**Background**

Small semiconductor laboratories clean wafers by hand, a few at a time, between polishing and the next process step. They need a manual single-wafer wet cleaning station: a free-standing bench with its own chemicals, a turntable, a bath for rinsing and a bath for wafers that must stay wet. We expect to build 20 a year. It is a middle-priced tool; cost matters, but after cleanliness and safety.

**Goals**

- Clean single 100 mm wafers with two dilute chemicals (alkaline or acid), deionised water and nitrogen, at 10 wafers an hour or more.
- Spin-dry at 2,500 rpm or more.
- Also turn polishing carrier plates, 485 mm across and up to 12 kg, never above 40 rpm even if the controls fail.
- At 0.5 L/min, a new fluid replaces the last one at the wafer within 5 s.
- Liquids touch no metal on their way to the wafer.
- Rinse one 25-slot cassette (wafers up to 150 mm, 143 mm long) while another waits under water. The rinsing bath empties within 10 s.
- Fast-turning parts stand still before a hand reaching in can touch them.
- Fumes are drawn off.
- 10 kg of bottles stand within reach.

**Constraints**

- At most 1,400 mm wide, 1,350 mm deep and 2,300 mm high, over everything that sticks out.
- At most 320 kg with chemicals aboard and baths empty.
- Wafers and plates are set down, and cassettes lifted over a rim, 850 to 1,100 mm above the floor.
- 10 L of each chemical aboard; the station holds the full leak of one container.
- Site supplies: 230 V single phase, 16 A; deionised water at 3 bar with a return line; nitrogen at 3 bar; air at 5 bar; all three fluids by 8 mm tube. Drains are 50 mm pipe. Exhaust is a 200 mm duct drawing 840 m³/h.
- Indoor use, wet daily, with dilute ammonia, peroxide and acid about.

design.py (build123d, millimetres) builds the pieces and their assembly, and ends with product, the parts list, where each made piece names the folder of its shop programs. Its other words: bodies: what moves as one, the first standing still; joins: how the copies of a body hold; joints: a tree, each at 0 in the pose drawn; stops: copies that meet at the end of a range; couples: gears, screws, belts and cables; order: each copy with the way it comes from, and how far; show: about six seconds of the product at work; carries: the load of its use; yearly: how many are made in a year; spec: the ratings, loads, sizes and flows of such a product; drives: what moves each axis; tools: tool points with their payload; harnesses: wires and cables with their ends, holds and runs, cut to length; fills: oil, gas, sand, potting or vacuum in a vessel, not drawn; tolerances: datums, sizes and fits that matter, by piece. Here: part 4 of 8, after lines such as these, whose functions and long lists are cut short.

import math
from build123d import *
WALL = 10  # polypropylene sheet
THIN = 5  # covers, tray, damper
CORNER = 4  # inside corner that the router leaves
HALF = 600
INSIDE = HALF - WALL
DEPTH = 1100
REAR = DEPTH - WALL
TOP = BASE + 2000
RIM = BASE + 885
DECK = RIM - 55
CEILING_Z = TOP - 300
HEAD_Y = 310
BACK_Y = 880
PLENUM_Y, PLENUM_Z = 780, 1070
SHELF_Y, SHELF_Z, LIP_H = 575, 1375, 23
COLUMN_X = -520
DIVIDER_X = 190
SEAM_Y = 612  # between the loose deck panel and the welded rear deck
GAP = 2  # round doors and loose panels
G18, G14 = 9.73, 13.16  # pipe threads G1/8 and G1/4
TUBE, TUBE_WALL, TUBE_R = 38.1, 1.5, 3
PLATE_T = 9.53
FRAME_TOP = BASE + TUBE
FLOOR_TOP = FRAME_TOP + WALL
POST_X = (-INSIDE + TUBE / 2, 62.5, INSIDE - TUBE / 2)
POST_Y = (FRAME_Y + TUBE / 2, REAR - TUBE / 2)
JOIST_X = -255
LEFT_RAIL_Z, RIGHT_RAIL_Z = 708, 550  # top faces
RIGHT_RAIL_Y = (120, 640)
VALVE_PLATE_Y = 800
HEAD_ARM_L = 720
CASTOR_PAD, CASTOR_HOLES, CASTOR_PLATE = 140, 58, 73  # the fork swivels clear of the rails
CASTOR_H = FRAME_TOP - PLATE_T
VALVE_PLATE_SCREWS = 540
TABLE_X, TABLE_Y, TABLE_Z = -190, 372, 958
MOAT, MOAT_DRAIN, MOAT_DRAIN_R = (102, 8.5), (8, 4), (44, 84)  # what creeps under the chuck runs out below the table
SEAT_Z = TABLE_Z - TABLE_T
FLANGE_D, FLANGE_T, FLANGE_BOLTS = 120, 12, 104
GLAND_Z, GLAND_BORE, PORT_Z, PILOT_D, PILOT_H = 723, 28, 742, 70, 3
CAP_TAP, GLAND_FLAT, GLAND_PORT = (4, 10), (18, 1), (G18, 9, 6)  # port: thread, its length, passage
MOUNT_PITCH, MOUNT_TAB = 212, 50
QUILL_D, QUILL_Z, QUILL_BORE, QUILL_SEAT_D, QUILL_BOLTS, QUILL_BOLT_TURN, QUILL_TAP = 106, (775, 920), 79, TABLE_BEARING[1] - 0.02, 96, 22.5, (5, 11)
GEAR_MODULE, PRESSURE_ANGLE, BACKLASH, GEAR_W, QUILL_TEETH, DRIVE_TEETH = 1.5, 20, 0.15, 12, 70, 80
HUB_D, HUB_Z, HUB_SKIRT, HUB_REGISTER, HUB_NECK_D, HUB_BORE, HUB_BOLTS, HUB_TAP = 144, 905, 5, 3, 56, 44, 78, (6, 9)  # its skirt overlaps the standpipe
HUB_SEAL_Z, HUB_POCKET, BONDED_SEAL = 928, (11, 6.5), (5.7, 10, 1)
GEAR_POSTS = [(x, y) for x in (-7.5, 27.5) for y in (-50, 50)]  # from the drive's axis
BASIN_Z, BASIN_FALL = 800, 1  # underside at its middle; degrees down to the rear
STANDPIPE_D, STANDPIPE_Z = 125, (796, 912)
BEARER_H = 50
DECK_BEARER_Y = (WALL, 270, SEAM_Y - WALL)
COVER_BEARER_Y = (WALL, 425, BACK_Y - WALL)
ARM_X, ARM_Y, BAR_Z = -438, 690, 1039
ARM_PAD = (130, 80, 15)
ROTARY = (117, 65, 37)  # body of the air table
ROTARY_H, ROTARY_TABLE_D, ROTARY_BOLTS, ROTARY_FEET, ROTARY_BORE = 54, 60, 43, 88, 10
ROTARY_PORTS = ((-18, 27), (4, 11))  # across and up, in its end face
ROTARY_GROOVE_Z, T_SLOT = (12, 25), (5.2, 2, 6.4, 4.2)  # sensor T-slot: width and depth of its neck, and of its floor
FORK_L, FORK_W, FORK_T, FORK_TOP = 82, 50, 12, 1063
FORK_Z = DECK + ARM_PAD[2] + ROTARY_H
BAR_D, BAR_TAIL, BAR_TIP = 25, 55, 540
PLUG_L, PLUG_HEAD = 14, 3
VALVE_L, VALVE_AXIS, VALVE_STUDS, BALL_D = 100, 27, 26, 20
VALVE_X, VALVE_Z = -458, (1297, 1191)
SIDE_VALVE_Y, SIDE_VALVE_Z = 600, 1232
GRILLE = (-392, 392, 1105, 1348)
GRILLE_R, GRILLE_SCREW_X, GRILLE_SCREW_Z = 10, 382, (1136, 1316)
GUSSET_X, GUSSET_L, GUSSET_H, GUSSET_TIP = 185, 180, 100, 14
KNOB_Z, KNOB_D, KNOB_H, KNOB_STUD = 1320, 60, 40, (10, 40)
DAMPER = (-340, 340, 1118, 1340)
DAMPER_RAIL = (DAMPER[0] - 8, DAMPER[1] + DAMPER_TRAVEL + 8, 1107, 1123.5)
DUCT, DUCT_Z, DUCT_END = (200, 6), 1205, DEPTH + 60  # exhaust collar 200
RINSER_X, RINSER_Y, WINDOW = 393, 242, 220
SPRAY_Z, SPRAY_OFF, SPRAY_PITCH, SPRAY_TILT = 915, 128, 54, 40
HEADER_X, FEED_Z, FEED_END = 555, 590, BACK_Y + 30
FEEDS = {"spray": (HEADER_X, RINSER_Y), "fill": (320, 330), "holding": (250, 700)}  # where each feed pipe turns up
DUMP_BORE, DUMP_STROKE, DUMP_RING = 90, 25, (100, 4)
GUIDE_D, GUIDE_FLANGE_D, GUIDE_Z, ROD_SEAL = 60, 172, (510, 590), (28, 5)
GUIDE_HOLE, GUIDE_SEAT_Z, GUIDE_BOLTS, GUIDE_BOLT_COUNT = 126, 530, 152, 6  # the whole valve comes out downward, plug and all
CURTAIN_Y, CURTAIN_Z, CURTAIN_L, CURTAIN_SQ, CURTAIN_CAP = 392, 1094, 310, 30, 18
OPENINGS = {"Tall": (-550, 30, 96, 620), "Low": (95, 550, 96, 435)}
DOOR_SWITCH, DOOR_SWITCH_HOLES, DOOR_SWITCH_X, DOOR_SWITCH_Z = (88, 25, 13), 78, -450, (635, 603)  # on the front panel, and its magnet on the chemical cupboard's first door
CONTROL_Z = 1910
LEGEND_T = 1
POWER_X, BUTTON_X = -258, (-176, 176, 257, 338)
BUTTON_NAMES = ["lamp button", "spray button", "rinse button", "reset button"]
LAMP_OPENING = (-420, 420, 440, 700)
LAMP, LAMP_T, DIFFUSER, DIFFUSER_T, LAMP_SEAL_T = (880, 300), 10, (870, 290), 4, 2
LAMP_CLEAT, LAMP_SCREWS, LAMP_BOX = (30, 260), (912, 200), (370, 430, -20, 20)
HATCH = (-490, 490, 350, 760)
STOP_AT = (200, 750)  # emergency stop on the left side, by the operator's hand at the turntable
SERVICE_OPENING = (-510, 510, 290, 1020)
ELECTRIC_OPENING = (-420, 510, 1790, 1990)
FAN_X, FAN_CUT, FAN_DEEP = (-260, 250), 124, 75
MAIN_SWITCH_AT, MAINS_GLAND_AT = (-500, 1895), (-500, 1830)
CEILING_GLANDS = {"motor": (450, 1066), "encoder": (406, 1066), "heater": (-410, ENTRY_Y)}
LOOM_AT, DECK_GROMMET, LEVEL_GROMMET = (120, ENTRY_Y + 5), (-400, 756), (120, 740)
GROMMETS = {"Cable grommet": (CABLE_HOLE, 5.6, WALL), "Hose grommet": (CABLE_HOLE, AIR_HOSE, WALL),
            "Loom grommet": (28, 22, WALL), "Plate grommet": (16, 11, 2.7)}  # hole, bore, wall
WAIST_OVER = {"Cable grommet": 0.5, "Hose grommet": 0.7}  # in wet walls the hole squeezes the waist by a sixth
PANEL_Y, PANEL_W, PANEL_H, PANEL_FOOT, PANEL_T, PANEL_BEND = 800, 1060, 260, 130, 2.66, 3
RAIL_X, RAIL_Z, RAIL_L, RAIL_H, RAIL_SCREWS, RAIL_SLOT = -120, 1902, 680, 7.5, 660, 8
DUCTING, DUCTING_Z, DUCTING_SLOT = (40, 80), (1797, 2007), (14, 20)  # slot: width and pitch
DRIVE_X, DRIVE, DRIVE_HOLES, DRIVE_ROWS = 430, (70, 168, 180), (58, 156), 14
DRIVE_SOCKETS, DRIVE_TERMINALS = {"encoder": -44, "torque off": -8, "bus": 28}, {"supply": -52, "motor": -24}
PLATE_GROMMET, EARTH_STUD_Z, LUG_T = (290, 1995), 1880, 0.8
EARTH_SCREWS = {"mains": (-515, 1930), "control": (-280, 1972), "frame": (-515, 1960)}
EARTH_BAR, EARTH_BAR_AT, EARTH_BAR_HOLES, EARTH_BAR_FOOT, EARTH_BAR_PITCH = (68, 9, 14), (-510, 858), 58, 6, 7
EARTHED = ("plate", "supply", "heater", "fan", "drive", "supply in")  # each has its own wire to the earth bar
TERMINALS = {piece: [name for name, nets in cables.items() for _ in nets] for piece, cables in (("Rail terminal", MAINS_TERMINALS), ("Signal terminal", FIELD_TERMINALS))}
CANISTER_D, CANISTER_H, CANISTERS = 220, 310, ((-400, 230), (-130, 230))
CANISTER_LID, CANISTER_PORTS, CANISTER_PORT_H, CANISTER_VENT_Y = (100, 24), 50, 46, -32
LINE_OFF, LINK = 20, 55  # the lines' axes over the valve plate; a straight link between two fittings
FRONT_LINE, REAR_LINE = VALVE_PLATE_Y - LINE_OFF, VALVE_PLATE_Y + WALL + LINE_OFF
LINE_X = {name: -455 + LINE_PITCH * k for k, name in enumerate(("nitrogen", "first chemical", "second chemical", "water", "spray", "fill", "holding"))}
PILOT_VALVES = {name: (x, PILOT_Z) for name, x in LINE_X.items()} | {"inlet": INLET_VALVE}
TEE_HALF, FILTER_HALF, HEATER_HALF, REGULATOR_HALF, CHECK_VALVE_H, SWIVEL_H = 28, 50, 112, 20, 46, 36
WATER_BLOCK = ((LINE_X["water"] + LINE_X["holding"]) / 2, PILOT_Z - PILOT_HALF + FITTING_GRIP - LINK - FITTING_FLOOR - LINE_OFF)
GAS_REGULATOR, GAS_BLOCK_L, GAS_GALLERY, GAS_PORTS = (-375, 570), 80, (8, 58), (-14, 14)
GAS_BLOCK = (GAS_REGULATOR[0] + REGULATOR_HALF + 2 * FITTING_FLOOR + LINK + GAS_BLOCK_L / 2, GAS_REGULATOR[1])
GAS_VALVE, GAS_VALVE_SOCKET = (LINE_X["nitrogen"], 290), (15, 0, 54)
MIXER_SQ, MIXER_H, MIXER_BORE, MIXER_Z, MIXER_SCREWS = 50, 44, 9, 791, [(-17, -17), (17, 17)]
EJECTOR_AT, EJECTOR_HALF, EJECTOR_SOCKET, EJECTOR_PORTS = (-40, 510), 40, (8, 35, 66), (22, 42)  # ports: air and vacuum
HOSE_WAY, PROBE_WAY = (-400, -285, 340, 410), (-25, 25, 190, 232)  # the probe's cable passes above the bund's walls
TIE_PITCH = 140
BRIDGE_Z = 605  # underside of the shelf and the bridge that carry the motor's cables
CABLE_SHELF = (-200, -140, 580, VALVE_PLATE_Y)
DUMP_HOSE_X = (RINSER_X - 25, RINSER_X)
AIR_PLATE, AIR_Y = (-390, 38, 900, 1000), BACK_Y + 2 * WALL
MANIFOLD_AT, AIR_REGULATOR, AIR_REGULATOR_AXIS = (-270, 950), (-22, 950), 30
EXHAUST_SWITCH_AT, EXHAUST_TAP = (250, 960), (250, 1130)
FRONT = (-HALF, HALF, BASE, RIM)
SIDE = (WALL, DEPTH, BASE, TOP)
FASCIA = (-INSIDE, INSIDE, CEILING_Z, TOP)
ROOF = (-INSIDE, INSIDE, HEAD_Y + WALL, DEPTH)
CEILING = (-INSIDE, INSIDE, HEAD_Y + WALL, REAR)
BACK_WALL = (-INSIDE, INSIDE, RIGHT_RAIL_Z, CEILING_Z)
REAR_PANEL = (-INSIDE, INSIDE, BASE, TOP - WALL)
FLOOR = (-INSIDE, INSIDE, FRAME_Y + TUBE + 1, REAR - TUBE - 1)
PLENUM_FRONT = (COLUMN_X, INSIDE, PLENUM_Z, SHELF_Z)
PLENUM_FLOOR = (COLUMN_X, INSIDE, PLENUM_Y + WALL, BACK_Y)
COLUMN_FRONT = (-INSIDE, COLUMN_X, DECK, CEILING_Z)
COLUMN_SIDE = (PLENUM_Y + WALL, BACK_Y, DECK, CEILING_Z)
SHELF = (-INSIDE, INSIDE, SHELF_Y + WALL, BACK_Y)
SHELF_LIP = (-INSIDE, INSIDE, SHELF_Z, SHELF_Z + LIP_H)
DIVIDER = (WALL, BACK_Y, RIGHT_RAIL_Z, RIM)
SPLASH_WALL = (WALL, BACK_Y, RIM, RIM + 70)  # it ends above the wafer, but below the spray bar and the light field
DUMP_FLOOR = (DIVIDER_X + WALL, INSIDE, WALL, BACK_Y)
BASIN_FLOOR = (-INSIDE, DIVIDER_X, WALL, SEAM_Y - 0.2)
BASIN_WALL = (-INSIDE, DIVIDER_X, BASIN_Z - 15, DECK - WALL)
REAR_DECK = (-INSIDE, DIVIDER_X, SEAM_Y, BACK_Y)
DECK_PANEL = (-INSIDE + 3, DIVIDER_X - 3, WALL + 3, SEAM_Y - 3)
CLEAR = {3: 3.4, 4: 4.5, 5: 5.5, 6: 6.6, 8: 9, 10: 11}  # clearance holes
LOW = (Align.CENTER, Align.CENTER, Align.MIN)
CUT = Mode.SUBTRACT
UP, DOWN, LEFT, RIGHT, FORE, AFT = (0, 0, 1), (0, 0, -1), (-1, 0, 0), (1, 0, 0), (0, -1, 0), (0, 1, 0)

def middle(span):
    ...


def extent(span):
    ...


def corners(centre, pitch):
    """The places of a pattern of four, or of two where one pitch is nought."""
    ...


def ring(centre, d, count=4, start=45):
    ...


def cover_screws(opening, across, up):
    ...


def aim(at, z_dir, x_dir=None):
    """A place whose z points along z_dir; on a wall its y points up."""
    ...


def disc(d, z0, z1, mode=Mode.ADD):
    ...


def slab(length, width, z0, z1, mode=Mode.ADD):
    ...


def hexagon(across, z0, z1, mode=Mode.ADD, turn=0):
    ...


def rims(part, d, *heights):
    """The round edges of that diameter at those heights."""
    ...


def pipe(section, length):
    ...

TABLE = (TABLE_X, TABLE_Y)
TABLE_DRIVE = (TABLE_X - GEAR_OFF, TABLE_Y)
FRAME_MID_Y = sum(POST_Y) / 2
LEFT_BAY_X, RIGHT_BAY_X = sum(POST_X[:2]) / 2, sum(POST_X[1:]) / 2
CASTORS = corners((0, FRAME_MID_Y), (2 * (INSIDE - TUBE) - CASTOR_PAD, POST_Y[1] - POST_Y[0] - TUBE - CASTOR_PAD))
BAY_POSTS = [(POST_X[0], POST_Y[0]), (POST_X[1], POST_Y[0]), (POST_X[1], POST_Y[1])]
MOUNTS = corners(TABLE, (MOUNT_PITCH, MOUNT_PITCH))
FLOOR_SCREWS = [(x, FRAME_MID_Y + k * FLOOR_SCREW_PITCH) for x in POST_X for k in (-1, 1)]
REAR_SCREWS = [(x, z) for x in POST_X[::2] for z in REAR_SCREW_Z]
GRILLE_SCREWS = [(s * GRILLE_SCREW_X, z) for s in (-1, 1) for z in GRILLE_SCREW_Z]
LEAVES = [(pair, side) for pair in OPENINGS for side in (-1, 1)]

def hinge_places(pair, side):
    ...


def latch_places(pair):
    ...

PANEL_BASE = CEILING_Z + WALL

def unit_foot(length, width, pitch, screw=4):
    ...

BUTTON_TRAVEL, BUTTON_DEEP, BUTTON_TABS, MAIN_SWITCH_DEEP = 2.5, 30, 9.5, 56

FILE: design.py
def make_push_button_body():
    with BuildPart() as body:
        disc(22, 0, 2)
        chamfer(rims(body, 22, 2), 0.8)
        disc(19, -16, 0)
        disc(17, -BUTTON_DEEP, 0)
        with GridLocations(BUTTON_TABS, 1, 2, 1):
            slab(0.5, 2.8, -BUTTON_DEEP - 7, -BUTTON_DEEP)
        disc(14.7, -0.5 - BUTTON_TRAVEL, 2, CUT)
    return body.part


def make_push_button_cap():
    with BuildPart() as cap:
        disc(14.5, -0.5, 5)
        fillet(rims(cap, 14.5, 5), 1)
    return cap.part


CURTAIN_WINDOW = 13


def make_curtain_bar():
    with BuildPart() as bar:
        slab(CURTAIN_L - 2 * CURTAIN_CAP, CURTAIN_SQ, 0, CURTAIN_SQ)
        fillet(bar.edges().filter_by(Axis.X), 3)
        slab(CURTAIN_L, CURTAIN_WINDOW, CURTAIN_SQ - 2, CURTAIN_SQ, CUT)
    return bar.part


def make_curtain_window():
    with BuildPart() as window:
        slab(CURTAIN_L - 2 * CURTAIN_CAP, CURTAIN_WINDOW, CURTAIN_SQ - 2, CURTAIN_SQ)
    return window.part


def make_curtain_end_cap():
    with BuildPart() as cap:
        slab(CURTAIN_CAP, CURTAIN_SQ + 2, 0, CURTAIN_SQ + 1)
        fillet(cap.edges().filter_by(Axis.X), 4)
        Hole(CLEAR[4] / 2)
        disc(9, 21, CURTAIN_SQ + 1, CUT)
    return cap.part


def make_lamp_seal():
    """Lines the ceiling's opening and carries the diffuser."""
    opening = extent(LAMP_OPENING)
    with BuildPart() as seal:
        slab(*LAMP, 0, LAMP_SEAL_T + DIFFUSER_T)
        slab(*DIFFUSER, LAMP_SEAL_T, LAMP_SEAL_T + DIFFUSER_T, CUT)
        with BuildSketch():
            RectangleRounded(*opening, CORNER)
        extrude(amount=-WALL)
        slab(opening[0] - 6, opening[1] - 6, -WALL, LAMP_SEAL_T, CUT)
    return seal.part


def make_lamp_panel():
    lug = WALL - LAMP_SEAL_T - DIFFUSER_T
    with BuildPart() as lamp:
        slab(*LAMP, 0, LAMP_T)
        with GridLocations(1, LAMP_SCREWS[1], 1, 2):
            slab(LAMP_SCREWS[0] + 20, 24, lug, lug + 2.5)
        with GridLocations(*LAMP_SCREWS, 2, 2):
            Hole(CLEAR[6] / 2)
        with Locations(middle(LAMP_BOX)):
            slab(*extent(LAMP_BOX), LAMP_T, LAMP_T + 18)  # terminal box
    return lamp.part


def filter_grille(depth):
    with BuildPart() as grille:
        slab(148.5, 148.5, 0, 16)
        chamfer(grille.edges().group_by(Axis.Z)[-1], 6)
        with BuildSketch():
            RectangleRounded(FAN_CUT - 0.2, FAN_CUT - 0.2, 5)
        extrude(amount=-depth)
        slab(FAN_CUT + 1.2, 30, -THIN - 3, -THIN)  # barbs
        disc(115, -depth, -4, CUT)
        if depth > 20:
            disc(46, -depth, -4)  # motor
        with GridLocations(1, 12, 1, 8):
            slab(105, 6, 8, 16, CUT)
    return grille.part


def make_filter_fan():
    return filter_grille(FAN_DEEP)


def make_outlet_filter():
    return filter_grille(18)


def make_grommet(name):
    """A flange on one side, and a tapered lip that is pushed through the hole."""
    (hole, bore, wall), lip = GROMMETS[name], 1
    with BuildPart() as grommet:
        disc(round(1.35 * hole), 0, 1.5)
        disc(hole + WAIST_OVER.get(name, 0), -wall, 0)
        disc(hole + 2 * lip, -wall - 2 * lip, -wall)
        chamfer(rims(grommet, hole + 2 * lip, -wall - 2 * lip), 1.2 * lip)
        Hole(bore / 2)
    return grommet.part


def make_reed_switch():
    """Lies along x and clips into a T-slot below z = 0; its lead leaves upward"""
    neck, lip, wide, deep = T_SLOT
    with BuildPart() as switch:
        with Locations((9, 0)):
            slab(24, neck, -deep, 0)
        with Locations((11.5, 0)):
            slab(10, wide - 0.1, 0.4 - deep, -lip)  # barbs
            slab(16, neck - 1.6, -deep, 0, CUT)
        disc(3.6, 0, REED_NECK)
    return switch.part


def make_door_magnet():
    length, width, height = DOOR_SWITCH
    with BuildPart() as magnet:
        unit_foot(length, width, (DOOR_SWITCH_HOLES, 0))
        slab(DOOR_SWITCH_HOLES - 12, width, 0, height)
    return magnet.part


DOOR_SWITCH_ENTRY = (24, 0, DOOR_SWITCH[2] + 4)


def make_door_switch():
    with BuildPart() as switch:
        add(make_door_magnet())
        with Locations(DOOR_SWITCH_ENTRY):
            disc(8, -4, 0)  # cable entry
    return switch.part


def make_earth_bar():  # a screw terminal for each earth wire
    length, width, height = EARTH_BAR
    with BuildPart() as bar:
        slab(length, width, 0, EARTH_BAR_FOOT)
        slab(EARTH_BAR_HOLES - 12, width, 0, height)
        with GridLocations(EARTH_BAR_HOLES, 1, 2, 1):
            Hole(CLEAR[4] / 2)
        with GridLocations(EARTH_BAR_PITCH, 1, len(EARTHED), 1):
            disc(4.5, 3, height, CUT)
            with Locations(aim((0, -width / 2, height - 5), FORE)):
                disc(6, 0, 3)  # clamp screws
    return bar.part


def make_earth_stud():
    with BuildPart() as stud:
        disc(14, 0, EARTH_FLANGE)
        disc(6, 0, 16)
        chamfer(rims(stud, 6, 16), 0.6)
    return stud.part


TOOTHED = {"Small toothed washer": (4.3, 8, 0.5), "Large toothed washer": (6.4, 11, 0.7)}  # DIN 6797 A


def make_toothed_washer(name):
    bore, d, thick = TOOTHED[name]
    with BuildPart() as washer:
        with BuildSketch():
            Circle(d / 2)
            with PolarLocations(d / 2, 8):
                Rectangle(d / 4, d / 6, mode=CUT)
            Circle(bore / 2, mode=CUT)
        extrude(amount=thick)
    return washer.part


def make_earth_nut():
    with BuildPart() as nut:
        disc(11.6, 0, 5.2)
        chamfer(rims(nut, 11.6, 0, 5.2), 0.7)
        hexagon(10, 0, 5.2, Mode.INTERSECT)
        Hole(3)
    return nut.part


TIE_MOUNT_H, REED_NECK, EARTH_FLANGE = 5, 3, 2


def make_tie_mount():  # the line lies along x
    with BuildPart() as mount:
        slab(19, 19, 0, 1.5)
        slab(9, 5, 0, TIE_MOUNT_H)
        slab(5, 5, 1.5, TIE_MOUNT_H - 1.3, CUT)
    return mount.part


def make_din_rail():  # top-hat rail 35 x 7.5
    with BuildPart() as rail:
        slab(RAIL_L, 27, 0, RAIL_H)
        slab(RAIL_L, 35, RAIL_H - 1, RAIL_H)
        slab(RAIL_L, 25, 1, RAIL_H, CUT)
        with BuildSketch():
            with GridLocations(RAIL_SCREWS / 2, 1, 3, 1):
                SlotOverall(RAIL_SLOT, CLEAR[4])
        extrude(amount=1, mode=CUT)
    return rail.part


def make_wiring_duct():
    (wide, deep), (slot, pitch) = DUCTING, DUCTING_SLOT
    with BuildPart() as duct:
        slab(RAIL_L, wide, 0, deep)
        slab(RAIL_L, wide + 1.2, deep - 2, deep)  # beads for the lid
        slab(RAIL_L, wide - 3, 1, deep, CUT)
        with GridLocations(pitch, 1, RAIL_L // pitch, 1):
            slab(slot, 2 * wide, 8, deep, CUT)
        with BuildSketch():
            with GridLocations(RAIL_SCREWS / 2, 1, 3, 1):
                SlotOverall(RAIL_SLOT, CLEAR[4])
        extrude(amount=1, mode=CUT)
    return duct.part


def make_duct_lid():
    wide = DUCTING[0]
    with BuildPart() as lid:
        slab(RAIL_L, wide + 3.6, -3.5, 1.2)
        slab(RAIL_L, wide + 1.2, -2, 0, CUT)
        slab(RAIL_L, wide, -3.5, 0, CUT)
    return lid.part


# width, height, depth, height of the front, depth of the shoulders
RAIL_DEVICES = {"Leakage breaker": (35.6, 85, 68, 45, 44), "Control breaker": (17.8, 85, 68, 45, 44), "Heater relay": (22.5, 90, 100, 45, 70),
                "Safety relay": (22.5, 99, 109, 50, 75), "Input output module": (45, 100, 70, 50, 48), "Contactor": (45, 58, 73, 35, 51),
                "Power supply": (40, 125, 113, 110, 100), "Rail terminal": (5.2, 47.7, 42, 33.4, 31.5), "Fuse terminal": (8.2, 58, 68, 45, 31.5),
                "Signal terminal": (3.5, 47.7, 42, 33.4, 31.5)}
RAIL_LIP, END_STOP_W = 5.5, 9.5


def rail_foot(width):
    """Lips that snap round the flanges of a 35 mm rail."""
    slab(width, 34, 0, RAIL_LIP, CUT)
    slab(width, 35.2, RAIL_LIP - 1.2, RAIL_LIP, CUT)


def make_rail_device(name):
    width, height, depth, nose, shoulder = RAIL_DEVICES[name]
    with BuildPart() as device:
        slab(width, height, 0, RAIL_LIP + shoulder)
        slab(width, nose, 0, RAIL_LIP + depth)
        rail_foot(width)
        with Locations((0, 0, RAIL_LIP + 0.55 * shoulder)), GridLocations(1, height, 1, 2):
            Box(width - 2.4, 12, 6, mode=CUT)  # wire entries
    return device.part


def make_rail_end_stop():
    with BuildPart() as stop:
        slab(END_STOP_W, 48, 0, 35)
        rail_foot(END_STOP_W)
    return stop.part


def make_servo_drive():
    width, height, depth = DRIVE
    with BuildPart() as drive:
        slab(width, height, 0, 3)
        slab(width, height - 25, 0, depth)
        with GridLocations(width / 8, 1, 7, 1):
            slab(5, height, 5, 50, CUT)  # air ways between the fins
        with GridLocations(*DRIVE_HOLES, 2, 2):
            Hole(2.5)
        with Locations(*[(DRIVE_ROWS, y) for y in DRIVE_SOCKETS.values()]):
            slab(14, 16, depth - 4, depth, CUT)
        with Locations(*[(-DRIVE_ROWS, y) for y in DRIVE_TERMINALS.values()]):
            slab(21, 32, depth - 5, depth, CUT)
    return drive.part


# ---- Catalogue units, to their data sheets

MOUNT_D, MOUNT_H, MOUNT_PLATE, MOUNT_STUD, MOUNT_BUSH = 40, 30, 2, 23, (12.5, 9)  # the closed bush is buried in the rubber


def make_mount_stud_plate():
    with BuildPart() as plate:
        disc(MOUNT_D - 0.6, 0, MOUNT_PLATE)
        disc(8, -MOUNT_STUD, 0)
        chamfer(rims(plate, 8, -MOUNT_STUD), 1)
    return plate.part


def make_mount_rubber():
    with BuildPart() as rubber:
        disc(MOUNT_D, MOUNT_PLATE, MOUNT_H - MOUNT_PLATE)
        disc(MOUNT_BUSH[0], MOUNT_H - MOUNT_BUSH[1], MOUNT_H, CUT)
    return rubber.part


def make_mount_nut_plate():
    with BuildPart() as plate:
        disc(MOUNT_D - 0.6, MOUNT_H - MOUNT_PLATE, MOUNT_H)
        disc(MOUNT_BUSH[0], MOUNT_H - MOUNT_BUSH[1], MOUNT_H)
        disc(8, MOUNT_H - 8, MOUNT_H, CUT)
    return plate.part


PUSH_IN_TUBE, PUSH_IN_H, PUSH_IN_COLLAR = 6, 16.5, 2.5


def make_push_in_fitting():
    with BuildPart() as body:
        hexagon(13, 0, 5)
        disc(11.8, 5, PUSH_IN_H)
        disc(G18, -6, 0)
        chamfer(rims(body, 11.8, PUSH_IN_H) + rims(body, G18, -6), 0.6)
        Hole(2.25)
        disc(PUSH_IN_TUBE + 0.2, 2, PUSH_IN_H, CUT)  # the tube stops here
        disc(PUSH_IN_TUBE + 2, PUSH_IN_H - 6, PUSH_IN_H, CUT)  # room for the collar's sleeve
    return body.part


def make_push_in_collar():
    top = PUSH_IN_H + PUSH_IN_COLLAR
    with BuildPart() as collar:
        disc(PUSH_IN_TUBE + 1.9, top - 7, top)
        disc(PUSH_IN_TUBE + 4, top - 1.4, top)
        chamfer(rims(collar, PUSH_IN_TUBE + 4, top), 0.3)
        disc(PUSH_IN_TUBE + 0.2, 0, top, CUT)
    return collar.part


CYLINDER_STROKE = DUMP_STROKE + 5  # the plug seats first, however the welded floors lie and yield
CYLINDER_SQ, CYLINDER_L, CYLINDER_CAP, CYLINDER_HOLES = 47, 44 + CYLINDER_STROKE, 16.4, 32.5  # ISO 21287, bore 32
ROD_D, ROD_OUT, ROD_TAP = 12, 7, (8, 14)
CYLINDER_PORTS = (CYLINDER_CAP / 2, CYLINDER_L - CYLINDER_CAP / 2)


def make_dump_cylinder_body():
    barrel = CYLINDER_L - 2 * CYLINDER_CAP
    with BuildPart() as body:
        for z, side, height in ((0, CYLINDER_SQ, CYLINDER_CAP), (CYLINDER_CAP, CYLINDER_SQ - 0.6, barrel), (CYLINDER_CAP + barrel, CYLINDER_SQ, CYLINDER_CAP)):
            with BuildSketch(Plane.XY.offset(z)):
                RectangleRounded(side, side, 5.5)
            extrude(amount=height)
        with BuildSketch(Plane.XY.offset(CYLINDER_CAP)):  # T-slots for sensors, on three sides
            for below, deep, wide in ((1, 3, T_SLOT[0]), (3.4, 2.2, T_SLOT[2])):
                with PolarLocations(CYLINDER_SQ / 2 - below, 3, angular_range=270):
                    Rectangle(deep, wide)
        extrude(amount=barrel, mode=CUT)
        with GridLocations(CYLINDER_HOLES, CYLINDER_HOLES, 2, 2):
            Hole(2.55)
            for z in (0, CYLINDER_L - 12):
                disc(6, z, z + 12, CUT)
        with Locations(*[aim((0, -CYLINDER_SQ / 2, z), FORE) for z in CYLINDER_PORTS]):
            disc(G18, -7.5, 0, CUT)
        disc(9, 0, 2, CUT)  # centring hole
        disc(ROD_D + 0.2, CYLINDER_CAP, CYLINDER_L, CUT)
        disc(ROD_D + 4, CYLINDER_L - 1, CYLINDER_L, CUT)  # the wiper's seat
    return body.part


def make_dump_cylinder_rod():
    top = CYLINDER_L + ROD_OUT
    with BuildPart() as rod:
        disc(ROD_D, CYLINDER_CAP + 0.5, top)
        chamfer(rims(rod, ROD_D, top), 0.5)
        with GridLocations(ROD_D, 1, 2, 1):
            slab(2, ROD_D, CYLINDER_L + 1, top, CUT)  # flats for a spanner
        disc(ROD_TAP[0], top - ROD_TAP[1], top, CUT)
    return rod.part


BARREL_D, BEZEL_D, BEZEL_H = 22, 29.5, 11  # the power and stop buttons
POWER_CAP_D, POWER_BUTTON_TRAVEL, POWER_BUTTON_DEEP, POWER_BLOCK_L = 22.5, 4, 52, 38
STOP_HEAD, STOP_BUTTON_TRAVEL, STOP_BUTTON_DEEP, STOP_BLOCK_L, STOP_BARREL_L, STOP_STEM_D = (40, 20, 39), 5, 47, 38, 13, 18  # head: diameter, underside, top
STOP_SQUARE = 12
STOP_ENTRY = (-20, 0, -28)
CONTACT_PITCH, RING_PANEL = 10, 2  # the fixing rings are drawn for a panel of this thickness


def fixing_ring(d, bore, height, grip):
    with BuildPart() as nut:
        with BuildSketch(Plane.XY.offset(-RING_PANEL)):
            Circle(d / 2)
            with PolarLocations(d / 2, 12):
                Circle(grip, mode=CUT)
            Circle(bore / 2, mode=CUT)
        extrude(amount=-height)
    return nut.part


def terminal_screw(d):
    """A slotted head, sunk above z = 0."""
    disc(d + 1, 0, 3, CUT)
    disc(d, 1, 3)
    slab(d, 1, 0, 1.8, CUT)


def barrel_key():
    """For the notch in the panel."""
    with Locations((0, BARREL_D / 2)):
        slab(3, 2.4, -1.6, 0)


def make_power_button_barrel():
    with BuildPart() as barrel:
        disc(BEZEL_D, 0, BEZEL_H)
        chamfer(rims(barrel, BEZEL_D, BEZEL_H), 2.2)
        disc(BARREL_D, -18, 0)
        disc(POWER_CAP_D + 0.3, 1, BEZEL_H, CUT)
        barrel_key()
    return barrel.part


def make_power_button_cap():
    with BuildPart() as cap:
        disc(POWER_CAP_D, 1.2 + POWER_BUTTON_TRAVEL, BEZEL_H)
        fillet(rims(cap, POWER_CAP_D, BEZEL_H), 0.8)
    return cap.part


def make_power_button_nut():
    return fixing_ring(28, BARREL_D + 0.1, 5, 1)


def make_power_button_blocks():  # the contact and the lamp
    with BuildPart() as blocks:
        with BuildSketch(Plane.XY.offset(-14)):
            RectangleRounded(30, POWER_BLOCK_L + 2, 2)  # collar that clips on the barrel
        extrude(amount=-10)
        disc(BARREL_D + 0.1, -18, 0, CUT)
        with Locations((0, 0), (-CONTACT_PITCH, 0)):
            slab(CONTACT_PITCH - 0.4, POWER_BLOCK_L, -POWER_BUTTON_DEEP, -24)
        with Locations((-CONTACT_PITCH / 2, 0, -POWER_BUTTON_DEEP)), GridLocations(CONTACT_PITCH, POWER_BLOCK_L - 10, 2, 2):
            terminal_screw(5.5)
    return blocks.part


def make_stop_button_barrel():
    with BuildPart() as barrel:
        disc(BEZEL_D, 0, BEZEL_H)
        fillet(rims(barrel, BEZEL_D, BEZEL_H), 1.2)
        disc(BARREL_D, -STOP_BARREL_L, 0)
        barrel_key()
        disc(STOP_STEM_D + 0.3, BEZEL_H - STOP_BUTTON_TRAVEL - 1, BEZEL_H, CUT)
        slab(STOP_SQUARE, STOP_SQUARE, -STOP_BARREL_L, 4 - STOP_BARREL_L, CUT)
    return barrel.part


def make_stop_button_head():
    (d, under, top), arrows = STOP_HEAD, 7.5
    with BuildPart() as head:
        disc(*STOP_HEAD)
        fillet(rims(head, d, top), 9.5)
        fillet(rims(head, d, under), 1.5)
        disc(STOP_STEM_D, BEZEL_H - 0.8, under)
        with BuildSketch(Plane.XY.offset(top)):  # the way to turn it
            for start in (0, 120, 240):
                SlotArc(CenterArc((0, 0), arrows, start, 60), 1.4)
            with PolarLocations(arrows, 3):
                RegularPolygon(2.8, 3, rotation=30)
        extrude(amount=-0.7, mode=CUT)
    return head.part


def make_stop_button_nut():
    return fixing_ring(29, BARREL_D, 6, 1.45)


def make_stop_button_contacts():  # sealed against the cupboard's fumes
    with BuildPart() as contacts:
        with BuildSketch(Plane.XY.offset(1.5 - STOP_BARREL_L)):
            RectangleRounded(BEZEL_D, BEZEL_D, 2)  # coupling on the barrel's end
        extrude(amount=-7.5)
        disc(BARREL_D, -STOP_BARREL_L, 0, CUT)
        slab(STOP_SQUARE, STOP_SQUARE, -STOP_BARREL_L, 4 - STOP_BARREL_L)  # keys it to the barrel
        slab(BEZEL_D, STOP_BLOCK_L, -STOP_BUTTON_DEEP, -STOP_BARREL_L - 6)
        with Locations(aim(STOP_ENTRY, LEFT)):
            disc(10, -8, 0)  # cable entry
    return contacts.part


STANDOFF_L, STANDOFF_THREAD = 10, 6


def make_board_standoff():
    with BuildPart() as standoff:
        disc(6.5, 0, STANDOFF_L)
        chamfer(rims(standoff, 6.5, 0, STANDOFF_L), 0.45)
        hexagon(5.5, 0, STANDOFF_L, Mode.INTERSECT, 30)
        disc(3, STANDOFF_L - STANDOFF_THREAD, STANDOFF_L, CUT)
        disc(2.35, -0.75, 0)  # undercut
        disc(3, -STANDOFF_THREAD, -0.75)
        chamfer(rims(standoff, 3, -STANDOFF_THREAD), 0.3)
    return standoff.part


ENTRY_THREAD, ENTRY_L, ENTRY_RING = 20, 8, 1
CABLE_GLAND_AF, CABLE_GLAND_H, CABLE_GLAND_HEX, CABLE_GLAND_BORE = 25, 27, 6.5, 14
DOME_THREAD, DOME_Z = 22, (7.5, 18)  # the dome nut screws on the neck between these heights
INSERT_D, INSERT_CONE = 17, (19, 25)  # the nut's cone squeezes the insert onto the cable


def gland_hexagon(z0, z1):
    with BuildPart() as flats:
        disc(CABLE_GLAND_AF + 4, z0, z1)
        chamfer(rims(flats, CABLE_GLAND_AF + 4, z1), 1.3)
        hexagon(CABLE_GLAND_AF, z0, z1, Mode.INTERSECT)
    return flats.part

def make_cable_gland():
    with BuildPart() as body:
        add(gland_hexagon(ENTRY_RING, CABLE_GLAND_HEX))
        disc(ENTRY_THREAD, -ENTRY_L, ENTRY_RING)
        disc(DOME_THREAD, CABLE_GLAND_HEX, DOME_Z[1] - 1)
        chamfer(rims(body, ENTRY_THREAD, -ENTRY_L) + rims(body, DOME_THREAD, DOME_Z[1] - 1), 0.7)
        Hole(CABLE_GLAND_BORE / 2)
        disc(INSERT_D, CABLE_GLAND_HEX, CABLE_GLAND_H, CUT)
    return body.part


def make_cable_gland_ring():
    return pipe((CABLE_GLAND_AF, (CABLE_GLAND_AF - ENTRY_THREAD) / 2), ENTRY_RING)


def make_cable_gland_seal():
    with BuildPart() as seal:
        disc(INSERT_D, CABLE_GLAND_HEX, INSERT_CONE[0])
        with Locations((0, 0, INSERT_CONE[0])):
            Cone(INSERT_D / 2, CABLE_GLAND_BORE / 2, INSERT_CONE[1] - INSERT_CONE[0], align=LOW)
        Hole(4.35)
    return seal.part


def make_cable_gland_dome_nut():
    dome_d = CABLE_GLAND_AF - 0.4
    with BuildPart() as nut:
        add(gland_hexagon(*DOME_Z))
        disc(dome_d, DOME_Z[1], CABLE_GLAND_H)
        fillet(rims(nut, dome_d, CABLE_GLAND_H), 5)
        disc(DOME_THREAD, *DOME_Z, CUT)
        add(make_cable_gland_seal(), mode=CUT)
        Hole(CABLE_GLAND_BORE / 2)
    return nut.part


CONTROLLER_W, CONTROLLER_H, CONTROLLER_D, CONTROLLER_BEHIND, CONTROLLER_SHOULDER = 110, 100, 75, 5, 47.5  # z = 0 is the rail's face
CONTROLLER_POLES, CONTROLLER_PITCH = 18, 5.08
CONTROLLER_PORTS = {"panel": (-40, 10), "drive": (-40, -10)}  # Ethernet sockets in the front


def make_controller():
    front = CONTROLLER_D - CONTROLLER_BEHIND
    with BuildPart() as housing:
        slab(CONTROLLER_W, CONTROLLER_H, -CONTROLLER_BEHIND, CONTROLLER_SHOULDER)
        slab(CONTROLLER_W, CONTROLLER_H / 2, 0, front)
        slab(CONTROLLER_W, 35.4, -1.3, 0, CUT)  # room for the rail's flanges
        slab(CONTROLLER_W, 31, -CONTROLLER_BEHIND, 0, CUT)  # hook above and latch below stay
        with GridLocations(CONTROLLER_PITCH, CONTROLLER_H - 20, CONTROLLER_POLES, 2):
            disc(3.6, CONTROLLER_SHOULDER - 3, CONTROLLER_SHOULDER, CUT)  # terminal screws
        with Locations((0, 0, CONTROLLER_D / 2)), GridLocations(CONTROLLER_PITCH, CONTROLLER_H, CONTROLLER_POLES, 2):
            Box(3, 12, 3, mode=CUT)  # wire entries
        with Locations(*CONTROLLER_PORTS.values()):
            slab(12, 7, front - 13, front, CUT)
    return housing.part


# ---- Where each copy stands


def facing(span, y):
    """A panel that faces the front, with its back at y."""
    u, v = middle(span)
    return aim((u, y, v), FORE)


def sideways(span, x):
    return aim((x, *middle(span)), RIGHT)


def lying(span, z):
    return Pos(*middle(span), z)


def on_level(places, z, way=UP):
    return [aim((x, y, z), way) for x, y in places]


def on_wall(places, y, way=FORE):
    return [aim((x, y, z), way) for x, z in places]


def on_sides(places, off=0):
    return [aim((s * (INSIDE - off), y, z), (-s, 0, 0)) for s in (-1, 1) for y, z in places]


def sunk(places, depth):
    return [p * Pos(0, 0, -depth) for p in places]


def spindle(z, turn=0):
    return [Pos(*TABLE, z) * Rot(0, 0, turn)]


FLIP, ABOUT = Rot(180, 0, 0), Rot(0, 0, 180)
ARM, RINSER_AT = (ARM_X, ARM_Y), (RINSER_X, RINSER_Y)
BASE_MID, LEFT_MID, RIGHT_MID, TOP_MID = (z - TUBE / 2 for z in (FRAME_TOP, LEFT_RAIL_Z, RIGHT_RAIL_Z, TOP - WALL))
SPINDLE_RAIL_OFF = (MOUNT_PITCH + MOUNT_TAB + TUBE) / 2
ROTARY_Z = DECK + ARM_PAD[2]
THROTTLES = [(ARM_X - ROTARY[0] / 2, ARM_Y + y, ROTARY_Z + z) for y, z in ROTARY_PORTS]
HINGES = [aim((x, 0, z), FORE, (-side, 0, 0)) for pair, side in LEAVES for x, z in hinge_places(pair, side)]
LATCHES = [aim((x, 0, z), FORE, (way, 0, 0)) for pair in OPENINGS for way, (x, z) in zip((-1, 1), latch_places(pair))]
VALVES = on_wall([(VALVE_X, z) for z in VALVE_Z], PLENUM_Y - WALL) + on_sides([(SIDE_VALVE_Y, SIDE_VALVE_Z)], WALL)[:1]
SPRAY_WAYS = [(0, -s * math.cos(math.radians(SPRAY_TILT)), -math.sin(math.radians(SPRAY_TILT))) for s in (-1, 1)]
SPRAY_Y = [RINSER_Y + s * SPRAY_OFF for s in (-1, 1)]
TOUCH_PANEL = on_wall([(0, CONTROL_Z)], HEAD_Y)
POWER_BUTTON = on_wall([(POWER_X, CONTROL_Z)], HEAD_Y - LEGEND_T)
BUTTONS = on_wall([(x, CONTROL_Z) for x in BUTTON_X], HEAD_Y - LEGEND_T)
STOP_BUTTON = [aim((-HALF, *STOP_AT), LEFT)]
DOOR_SWITCH_PADS = on_wall([(DOOR_SWITCH_X, z) for z in DOOR_SWITCH_Z], WALL, AFT)
MAIN_SWITCH = on_wall([MAIN_SWITCH_AT], DEPTH, AFT)
CURTAINS = on_sides([(CURTAIN_Y, CURTAIN_Z)])
LAMP_AT = middle(LAMP_OPENING)
WASHERS = on_level(ring(TABLE, HUB_BOLTS), TABLE_Z - MOAT[1]) + on_level(ring(ARM, ROTARY_BOLTS), FORK_Z + FORK_T)
WASHERS += on_level(ring(RINSER_AT, GUIDE_BOLTS, GUIDE_BOLT_COUNT, 0), GUIDE_Z[0], DOWN)
PLATE_BACK = VALVE_PLATE_Y + WALL
HUB_SEALS = on_level(ring(TABLE, QUILL_BOLTS, start=QUILL_BOLT_TURN), SEAT_Z - HUB_POCKET[1])
GEAR_AXIS = Pos(*TABLE_DRIVE) * Rot(0, 0, 180 / DRIVE_TEETH)  # a gap faces the quill's tooth
GEAR_POST_AT = [(TABLE_DRIVE[0] + x, TABLE_DRIVE[1] + y) for x, y in GEAR_POSTS]
MANIFOLD = aim((MANIFOLD_AT[0], AIR_Y, MANIFOLD_AT[1]), AFT, RIGHT)
PILOTS = [aim((x, PLATE_BACK, z), AFT, DOWN if name == "inlet" else LEFT) for name, (x, z) in PILOT_VALVES.items()]
MIXER_MID, MIXER_TOP = MIXER_Z + MIXER_H / 2, MIXER_Z + MIXER_H
FEED_ENDS = [(x, FEED_Z) for x, _ in FEEDS.values()]
WATER_VALVES = ("water", "spray", "fill")
RESTRICTOR = Pos(LINE_X["holding"], REAR_LINE, WATER_BLOCK[1] + LINE_OFF)
LID_Z = FLOOR_TOP + THIN + CANISTER_H + CANISTER_LID[1]
FITTINGS = {
    **{f"{name} {end}": place * aim((s * VALVE_L / 2, 0, VALVE_AXIS), (s, 0, 0))
       for name, place, ends in zip(("chemical", "water", "nitrogen"), VALVES, (("out", "in"), ("out", "in"), ("in", "out"))) for s, end in zip((-1, 1), ends)},
    "bar": aim((ARM_X - BAR_TAIL, ARM_Y, BAR_Z), LEFT),
    **{f"{name} pipe": aim((x, FEED_END + PLUG_HEAD, z), AFT) for name, (x, z) in zip(FEEDS, FEED_ENDS)},
    **{f"{name} branch": aim((LINE_X[name], REAR_LINE, WATER_BLOCK[1] + LINE_OFF), UP) for name in WATER_VALVES},
    "water loop": aim((LINE_X["water"], REAR_LINE, WATER_BLOCK[1] - LINE_OFF), DOWN),
    **{f"regulator {end}": aim((GAS_REGULATOR[0] + s * REGULATOR_HALF, FRONT_LINE, GAS_REGULATOR[1]), (s, 0, 0)) for s, end in ((-1, "in"), (1, "out"))},
    "gas block": aim((GAS_BLOCK[0] - GAS_BLOCK_L / 2, FRONT_LINE, GAS_BLOCK[1]), LEFT),
    **{f"air {end}": aim((AIR_REGULATOR[0] + s * REGULATOR_HALF, AIR_Y + AIR_REGULATOR_AXIS, AIR_REGULATOR[1]), (s, 0, 0)) for s, end in ((1, "in"), (-1, "out"))},
}
CYLINDER_Z = GUIDE_Z[0] - CYLINDER_L
STEM_Z = GUIDE_Z[0] + ROD_OUT + DUMP_STROKE
PUSH_INS = [aim((TABLE_X, TABLE_Y + FLANGE_D / 2 - GLAND_FLAT[1], PORT_Z), AFT)] + on_wall([(RINSER_X, CYLINDER_Z + z) for z in CYLINDER_PORTS], RINSER_Y + CYLINDER_SQ / 2, AFT)
GLANDS = on_level(CEILING_GLANDS.values(), PANEL_BASE) + on_wall([MAINS_GLAND_AT], DEPTH, AFT)
EARTH_STUD = on_wall([(POST_X[0], EARTH_STUD_Z)], REAR - TUBE)
FRAME_LUG, PLATE_LUGS = sunk(EARTH_STUD, -EARTH_FLANGE - LUG_T), on_wall(EARTH_SCREWS.values(), PANEL_Y + LUG_T, AFT)
RAIL_WIDTHS = {"Rail end stop": END_STOP_W, "Controller": CONTROLLER_W, **{name: sizes[0] for name, sizes in RAIL_DEVICES.items()}}
RAIL_ROW = ["Rail end stop", *["Rail terminal"] * len(TERMINALS["Rail terminal"]), "Rail end stop",
            "Leakage breaker", "Contactor", "Control breaker", "Control breaker", "Heater relay", "Rail end stop", "Power supply", "Rail end stop",
            "Safety relay", "Controller", "Input output module", "Rail end stop", "Fuse terminal", *["Signal terminal"] * len(TERMINALS["Signal terminal"]), "Rail end stop"]
RAIL_ROW_X = [RAIL_X - RAIL_SCREWS / 2 + WALL + sum(RAIL_WIDTHS[before] for before in RAIL_ROW[:k]) + RAIL_WIDTHS[name] / 2 for k, name in enumerate(RAIL_ROW)]

# The faces that lines are tied to: the copy, the way that the face looks, and where it lies
CHASE_WALL, BASIN_BACK, FASCIA_BACK = ("Back wall-1", AFT, BACK_Y + WALL), ("Basin wall-1", AFT, SEAM_Y + WALL), ("Fascia-1", AFT, HEAD_Y + WALL)
LEFT_WALL, RIGHT_WALL, HEAD_FLOOR = ("Left side-1", RIGHT, -INSIDE), ("Right side-1", LEFT, INSIDE), ("Ceiling-1", UP, PANEL_BASE)
DIVIDER_DRY, DIVIDER_WET = ("Divider-1", LEFT, DIVIDER_X), ("Divider-1", RIGHT, DIVIDER_X + WALL)
UNDER_DECK, UNDER_DUMP = ("Rear deck-1", DOWN, DECK - WALL), ("Dump floor-1", DOWN, RIGHT_RAIL_Z)
VALVES_FRONT, VALVES_BACK = ("Valve plate-1", FORE, VALVE_PLATE_Y), ("Valve plate-1", AFT, PLATE_BACK)
ON_AIR_PLATE = ("Air plate-1", AFT, AIR_Y)
ON_SHELF, ON_BRIDGE = ("Cable shelf-1", UP, BRIDGE_Z + WALL), ("Cable bridge-1", UP, BRIDGE_Z + WALL)
UPPER_RAIL, LOWER_RAIL = ("Depth rail-3", UP, LEFT_RAIL_Z), ("Depth rail-4", UP, RIGHT_RAIL_Z)
UNDER_RAIL, RAIL_FRONT = ("Basin rail-2", DOWN, RIGHT_RAIL_Z - TUBE), ("Valve plate rail-1", FORE, VALVE_PLATE_Y - TUBE)
PANEL_FRONT, ON_FOOT = ("Mounting plate-1", FORE, PANEL_Y - PANEL_T), ("Mounting plate-1", UP, PANEL_BASE + PANEL_T)
LEFT_RAIL, UNDER_SPINDLE = ("Depth rail-2", UP, LEFT_RAIL_Z), ("Spindle rail-2", DOWN, LEFT_RAIL_Z - TUBE)
DRIVE_SIDE = ("Servo drive-1", LEFT, DRIVE_X - DRIVE[0] / 2)
STUCK_ON = [host for host, _, _ in (UPPER_RAIL, LOWER_RAIL, UNDER_RAIL, RAIL_FRONT, PANEL_FRONT, DRIVE_SIDE, LEFT_RAIL, UNDER_SPINDLE)]  # on polypropylene a saddle is welded


def ties(face, along, *places):
    """Tie points on a face, in the coordinates of its span; the line lies along the x of each."""
    host, normal, at = face
    axis = [abs(v) for v in normal].index(1)
    return [(host, aim((*place[:axis], at, *place[axis:]), normal, along)) for place in places]


def tie_row(face, along, start, length):
    ((host, first),), gaps = ties(face, along, start), math.ceil(length / TIE_PITCH)
    return [(host, first * Pos(length * k / gaps, 0)) for k in range(gaps + 1)]


LANES = {
    # head
    "mains": ties(LEFT_WALL, AFT, (885, 1920), (960, 1920)),
    "supply": ties(HEAD_FLOOR, FORE, (-465, 990)),
    "fan": ties(HEAD_FLOOR, AFT, (-395, 985)),
    "drive": tie_row(HEAD_FLOOR, RIGHT, (-305, 955), 560) + ties(HEAD_FLOOR, RIGHT, (370, 1025)),
    "servo": ties(ON_FOOT, RIGHT, (340, 903)) + ties(DRIVE_SIDE, AFT, (968, 1865)),
    "board": ties(ON_FOOT, RIGHT, (235, 895), (305, 845)),
    "front": ties(PANEL_FRONT, DOWN, (PLATE_GROMMET[0], 1882)) + ties(HEAD_FLOOR, RIGHT, (345, 750), (480, 750)) + ties(HEAD_FLOOR, FORE, (535, 645), (535, 550), (535, 455)),
    "fascia": ties(HEAD_FLOOR, LEFT, *[(x, 380) for x in (460, 380, 300, 220, 90, -25, -135, -205)]),
    **{name: ties(FASCIA_BACK, UP, (x, 1855)) for name, x in zip(BUTTON_NAMES, BUTTON_X)},
    "power in": ties(FASCIA_BACK, UP, (POWER_X + 30, 1875)),
    # chase
    "loom": tie_row(CHASE_WALL, DOWN, (LOOM_AT[0], 1680), 775),
    "valves": tie_row(CHASE_WALL, LEFT, (55, 1085), 205),
    "heater": tie_row(CHASE_WALL, UP, (CEILING_GLANDS["heater"][0], 905), 750),
    "sender": tie_row(CHASE_WALL, UP, (-535, 1200), 420) + tie_row(CHASE_WALL, RIGHT, (-460, 1720), 420),
    "receiver": tie_row(CHASE_WALL, UP, (535, 1200), 420) + tie_row(CHASE_WALL, LEFT, (460, 1720), 210),
    **{name: tie_row(ON_SHELF, AFT, (x, 600), 120) + ties(ON_BRIDGE, AFT, (x, 835)) + tie_row(ON_BRIDGE, RIGHT, (-100, y), 490) + tie_row(CHASE_WALL, UP, (riser, 720), 840)
       for name, x, y, riser in (("motor", -185, 923, 465), ("encoder", -162, 901, 440))},
    # cupboard and work room
    "deck": tie_row(UNDER_DECK, LEFT, (50, 850), 540),
    "stop": ties(LEFT_WALL, (0, -1, -1), (820, 800)) + tie_row(LEFT_WALL, FORE, (720, STOP_AT[1]), 410),
    "door": ties(LEFT_RAIL, FORE, (POST_X[0], 170)),
    "table": ties(RAIL_FRONT, DOWN, (-220, LEFT_MID)) + ties(UNDER_SPINDLE, FORE, (-285, TABLE_Y + SPINDLE_RAIL_OFF)),
    "gas": tie_row(VALVES_FRONT, LEFT, (-70, GAS_VALVE[1]), 240),
    "corner": tie_row(DIVIDER_DRY, DOWN, (860, 795), 105) + ties(DIVIDER_DRY, FORE, (790, 590)) + ties(LOWER_RAIL, LEFT, (POST_X[1], 755)),
    "level": tie_row(DIVIDER_DRY, FORE, (780, LEVEL_GROMMET[1]), 280),
    "float": ties(DIVIDER_WET, DOWN, (LEVEL_GROMMET[0], 845)) + ties(DIVIDER_DRY, AFT, (230, LEVEL_GROMMET[1])),
    "shut": tie_row(DIVIDER_DRY, FORE, (650, 590), 280) + ties(DIVIDER_DRY, DOWN, (310, 562)) + ties(UNDER_DUMP, RIGHT, (250, 280)),
    "probes": tie_row(VALVES_FRONT, DOWN, (middle(PROBE_WAY)[0], 480), 230),
    "ejector": ties(ON_AIR_PLATE, (1, 0, -1), (-117, 915)) + ties(VALVES_BACK, DOWN, (EJECTOR_AT[0], 682)),  # the first keeps it off the wall's edge
    "vacuum": ties(RAIL_FRONT, DOWN, (EJECTOR_AT[0], LEFT_MID)),
    **{f"swing {way}": tie_row(BASIN_BACK, RIGHT, (-465, z), 110) + tie_row(UNDER_DECK, AFT, (x, 695), 125)
       for way, z, x in zip(("out", "back"), (797, 819), (-300, -322))},
    **{f"dump {way}": tie_row(UNDER_DUMP, AFT, (x, 400), 120) + ties(UNDER_RAIL, AFT, (x, RIGHT_RAIL_Y[1])) + tie_row(UNDER_DUMP, AFT, (x, 750), 105)
       + tie_row(CHASE_WALL, LEFT, (340, z), 138) + ties(UPPER_RAIL, LEFT, (POST_X[1], y))
       for way, x, z, y in zip(("shut", "open"), DUMP_HOSE_X, (680, 703), (912, 890))},
    "curtain": ties(RIGHT_WALL, AFT, (665, CURTAIN_Z)),
}
TIES = {f"{name} {k}": tie for name, row in LANES.items() for k, tie in enumerate(row)}
TIE_BASES = {piece: [key for key, (host, _) in TIES.items() if (host in STUCK_ON) == stuck] for piece, stuck in (("Tie saddle", False), ("Tie mount", True))}

PLACES = {
    # frame
    "Width rail": [aim((0, y, z), RIGHT) for y, z in ((POST_Y[0], BASE_MID), (POST_Y[1], BASE_MID), (POST_Y[1], TOP_MID))],
    "Base rail": [aim((x, FRAME_MID_Y, BASE_MID), AFT) for x in POST_X],
    "Depth rail": [aim((x, FRAME_MID_Y, z), AFT, DOWN) for x, z in ((JOIST_X, BASE_MID), (POST_X[0], LEFT_MID), (POST_X[1], LEFT_MID), (POST_X[1], RIGHT_MID), (POST_X[2], RIGHT_MID))],
    "Rear post": [Pos(x, POST_Y[1], (FRAME_TOP + TOP - WALL - TUBE) / 2) for x in POST_X[::2]],
    "Bay post": on_level(BAY_POSTS, (FRAME_TOP + LEFT_RAIL_Z) / 2),
    "Short post": [Pos(POST_X[2], POST_Y[0], (FRAME_TOP + RIGHT_RAIL_Z) / 2)],
    "Spindle rail": [aim((LEFT_BAY_X, TABLE_Y + s * SPINDLE_RAIL_OFF, LEFT_MID), RIGHT, DOWN) for s in (-1, 1)],
    "Valve plate rail": [aim((LEFT_BAY_X, VALVE_PLATE_Y - TUBE / 2, LEFT_MID), RIGHT, DOWN)],
    "Basin rail": [aim((RIGHT_BAY_X, y, RIGHT_MID), RIGHT, DOWN) for y in RIGHT_RAIL_Y],
    "Head rail": [aim((x, REAR - TUBE - HEAD_ARM_L / 2, TOP_MID), AFT, DOWN) for x in POST_X[::2]],
    "Tube plug": on_level(BAY_POSTS, LEFT_RAIL_Z) + on_wall([(x, TOP_MID) for x in POST_X[::2]], REAR - TUBE - HEAD_ARM_L),
    "Castor pad": on_level(CASTORS, CASTOR_H),
    "Mount tab": on_level(MOUNTS, GLAND_Z - MOUNT_H - PLATE_T),
    **{name: [aim((x, y, CASTOR_H), UP, (math.copysign(1, x), 0, 0)) for x, y in CASTORS] for name in ("Castor body", "Castor wheel", "Castor foot")},
    "Castor screw": on_level([p for at in CASTORS for p in corners(at, (CASTOR_HOLES, CASTOR_HOLES))], CASTOR_H - 4, DOWN),
    "Frame screw": on_level(FLOOR_SCREWS, FLOOR_TOP) + on_wall(corners((LEFT_BAY_X, LEFT_MID), (VALVE_PLATE_SCREWS, 0)), VALVE_PLATE_Y + WALL, AFT) + on_wall(REAR_SCREWS, DEPTH, AFT),
    # cabinet
    "Floor": [lying(FLOOR, FRAME_TOP)],
    "Left side": [sideways(SIDE, -HALF)],
    "Right side": [sideways(SIDE, INSIDE)],
    "Front panel": [facing(FRONT, WALL)],
    "Fascia": [facing(FASCIA, HEAD_Y + WALL)],
    "Roof": [lying(ROOF, TOP - WALL)],
    "Ceiling": [lying(CEILING, CEILING_Z)],
    "Back wall": [facing(BACK_WALL, BACK_Y + WALL)],
    "Rear panel": [facing(REAR_PANEL, DEPTH)],
    "Roof hatch": [lying(HATCH, TOP)],
    "Service cover": [facing(SERVICE_OPENING, DEPTH + THIN)],
    "Electrics cover": [facing(ELECTRIC_OPENING, DEPTH + THIN)],
    "Cover screw": on_level(cover_screws(HATCH, 4, 2), TOP + THIN) + on_wall(cover_screws(SERVICE_OPENING, 4, 3) + cover_screws(ELECTRIC_OPENING, 4, 2), DEPTH + THIN, AFT),
    "Column front": [facing(COLUMN_FRONT, PLENUM_Y + WALL)],
    "Column side": [sideways(COLUMN_SIDE, COLUMN_X - WALL)],
    "Shelf": [lying(SHELF, SHELF_Z)],
    "Shelf lip": [facing(SHELF_LIP, SHELF_Y + WALL)],
    "Gusset": [aim((s * GUSSET_X - WALL / 2, PLENUM_Y, SHELF_Z), RIGHT) for s in (-1, 1)] + [aim((CABLE_SHELF[1] - 2 * WALL, VALVE_PLATE_Y, BRIDGE_Z), RIGHT)],
    # exhaust
    "Plenum front": [facing(PLENUM_FRONT, PLENUM_Y + WALL)],
    "Plenum floor": [lying(PLENUM_FLOOR, PLENUM_Z)],
    "Grille": [facing(GRILLE, PLENUM_Y + WALL)],
    "Grille strip": [aim((s * (GRILLE[1] + GAP), PLENUM_Y + 2 * WALL, sum(GRILLE_SCREW_Z) / 2), FORE, (s, 0, 0)) for s in (-1, 1)],
    "Grille screw": on_wall(GRILLE_SCREWS, PLENUM_Y),
    "Damper": [facing(DAMPER, PLENUM_Y + 2 * WALL)],
    "Damper boss": on_wall([(0, KNOB_Z)], PLENUM_Y + 2 * WALL, AFT),
    "Damper rail": [facing(DAMPER_RAIL, PLENUM_Y + 2 * WALL)],
    "Damper knob": on_wall([(0, KNOB_Z)], PLENUM_Y),
    "Exhaust duct": on_wall([(0, DUCT_Z)], BACK_Y, AFT),
    "Switch pad": on_wall([EXHAUST_SWITCH_AT], BACK_Y + WALL, AFT),
    "Exhaust switch": on_wall([EXHAUST_SWITCH_AT], BACK_Y + 2 * WALL, AFT),
    # decks, basins, drains
    "Divider": [sideways(DIVIDER, DIVIDER_X)],
    "Splash wall": [sideways(SPLASH_WALL, DIVIDER_X)],
    "Basin floor": [lying(BASIN_FLOOR, BASIN_Z) * Rot(-BASIN_FALL, 0, 0)],
    "Basin wall": [facing(BASIN_WALL, SEAM_Y + WALL)],
    "Standpipe": spindle(STANDPIPE_Z[0]),
    "Deck bearer": [aim((middle(REAR_DECK)[0], y, DECK - WALL - BEARER_H / 2), AFT) for y in DECK_BEARER_Y],
    "Cover bearer": [aim((middle(DUMP_FLOOR)[0], y, RIM - WALL - BEARER_H / 2), AFT) for y in COVER_BEARER_Y],
    "Deck panel": [lying(DECK_PANEL, DECK - WALL)],
    "Rear deck": [lying(REAR_DECK, DECK - WALL)],
    "Dump floor": [lying(DUMP_FLOOR, RIGHT_RAIL_Z)],
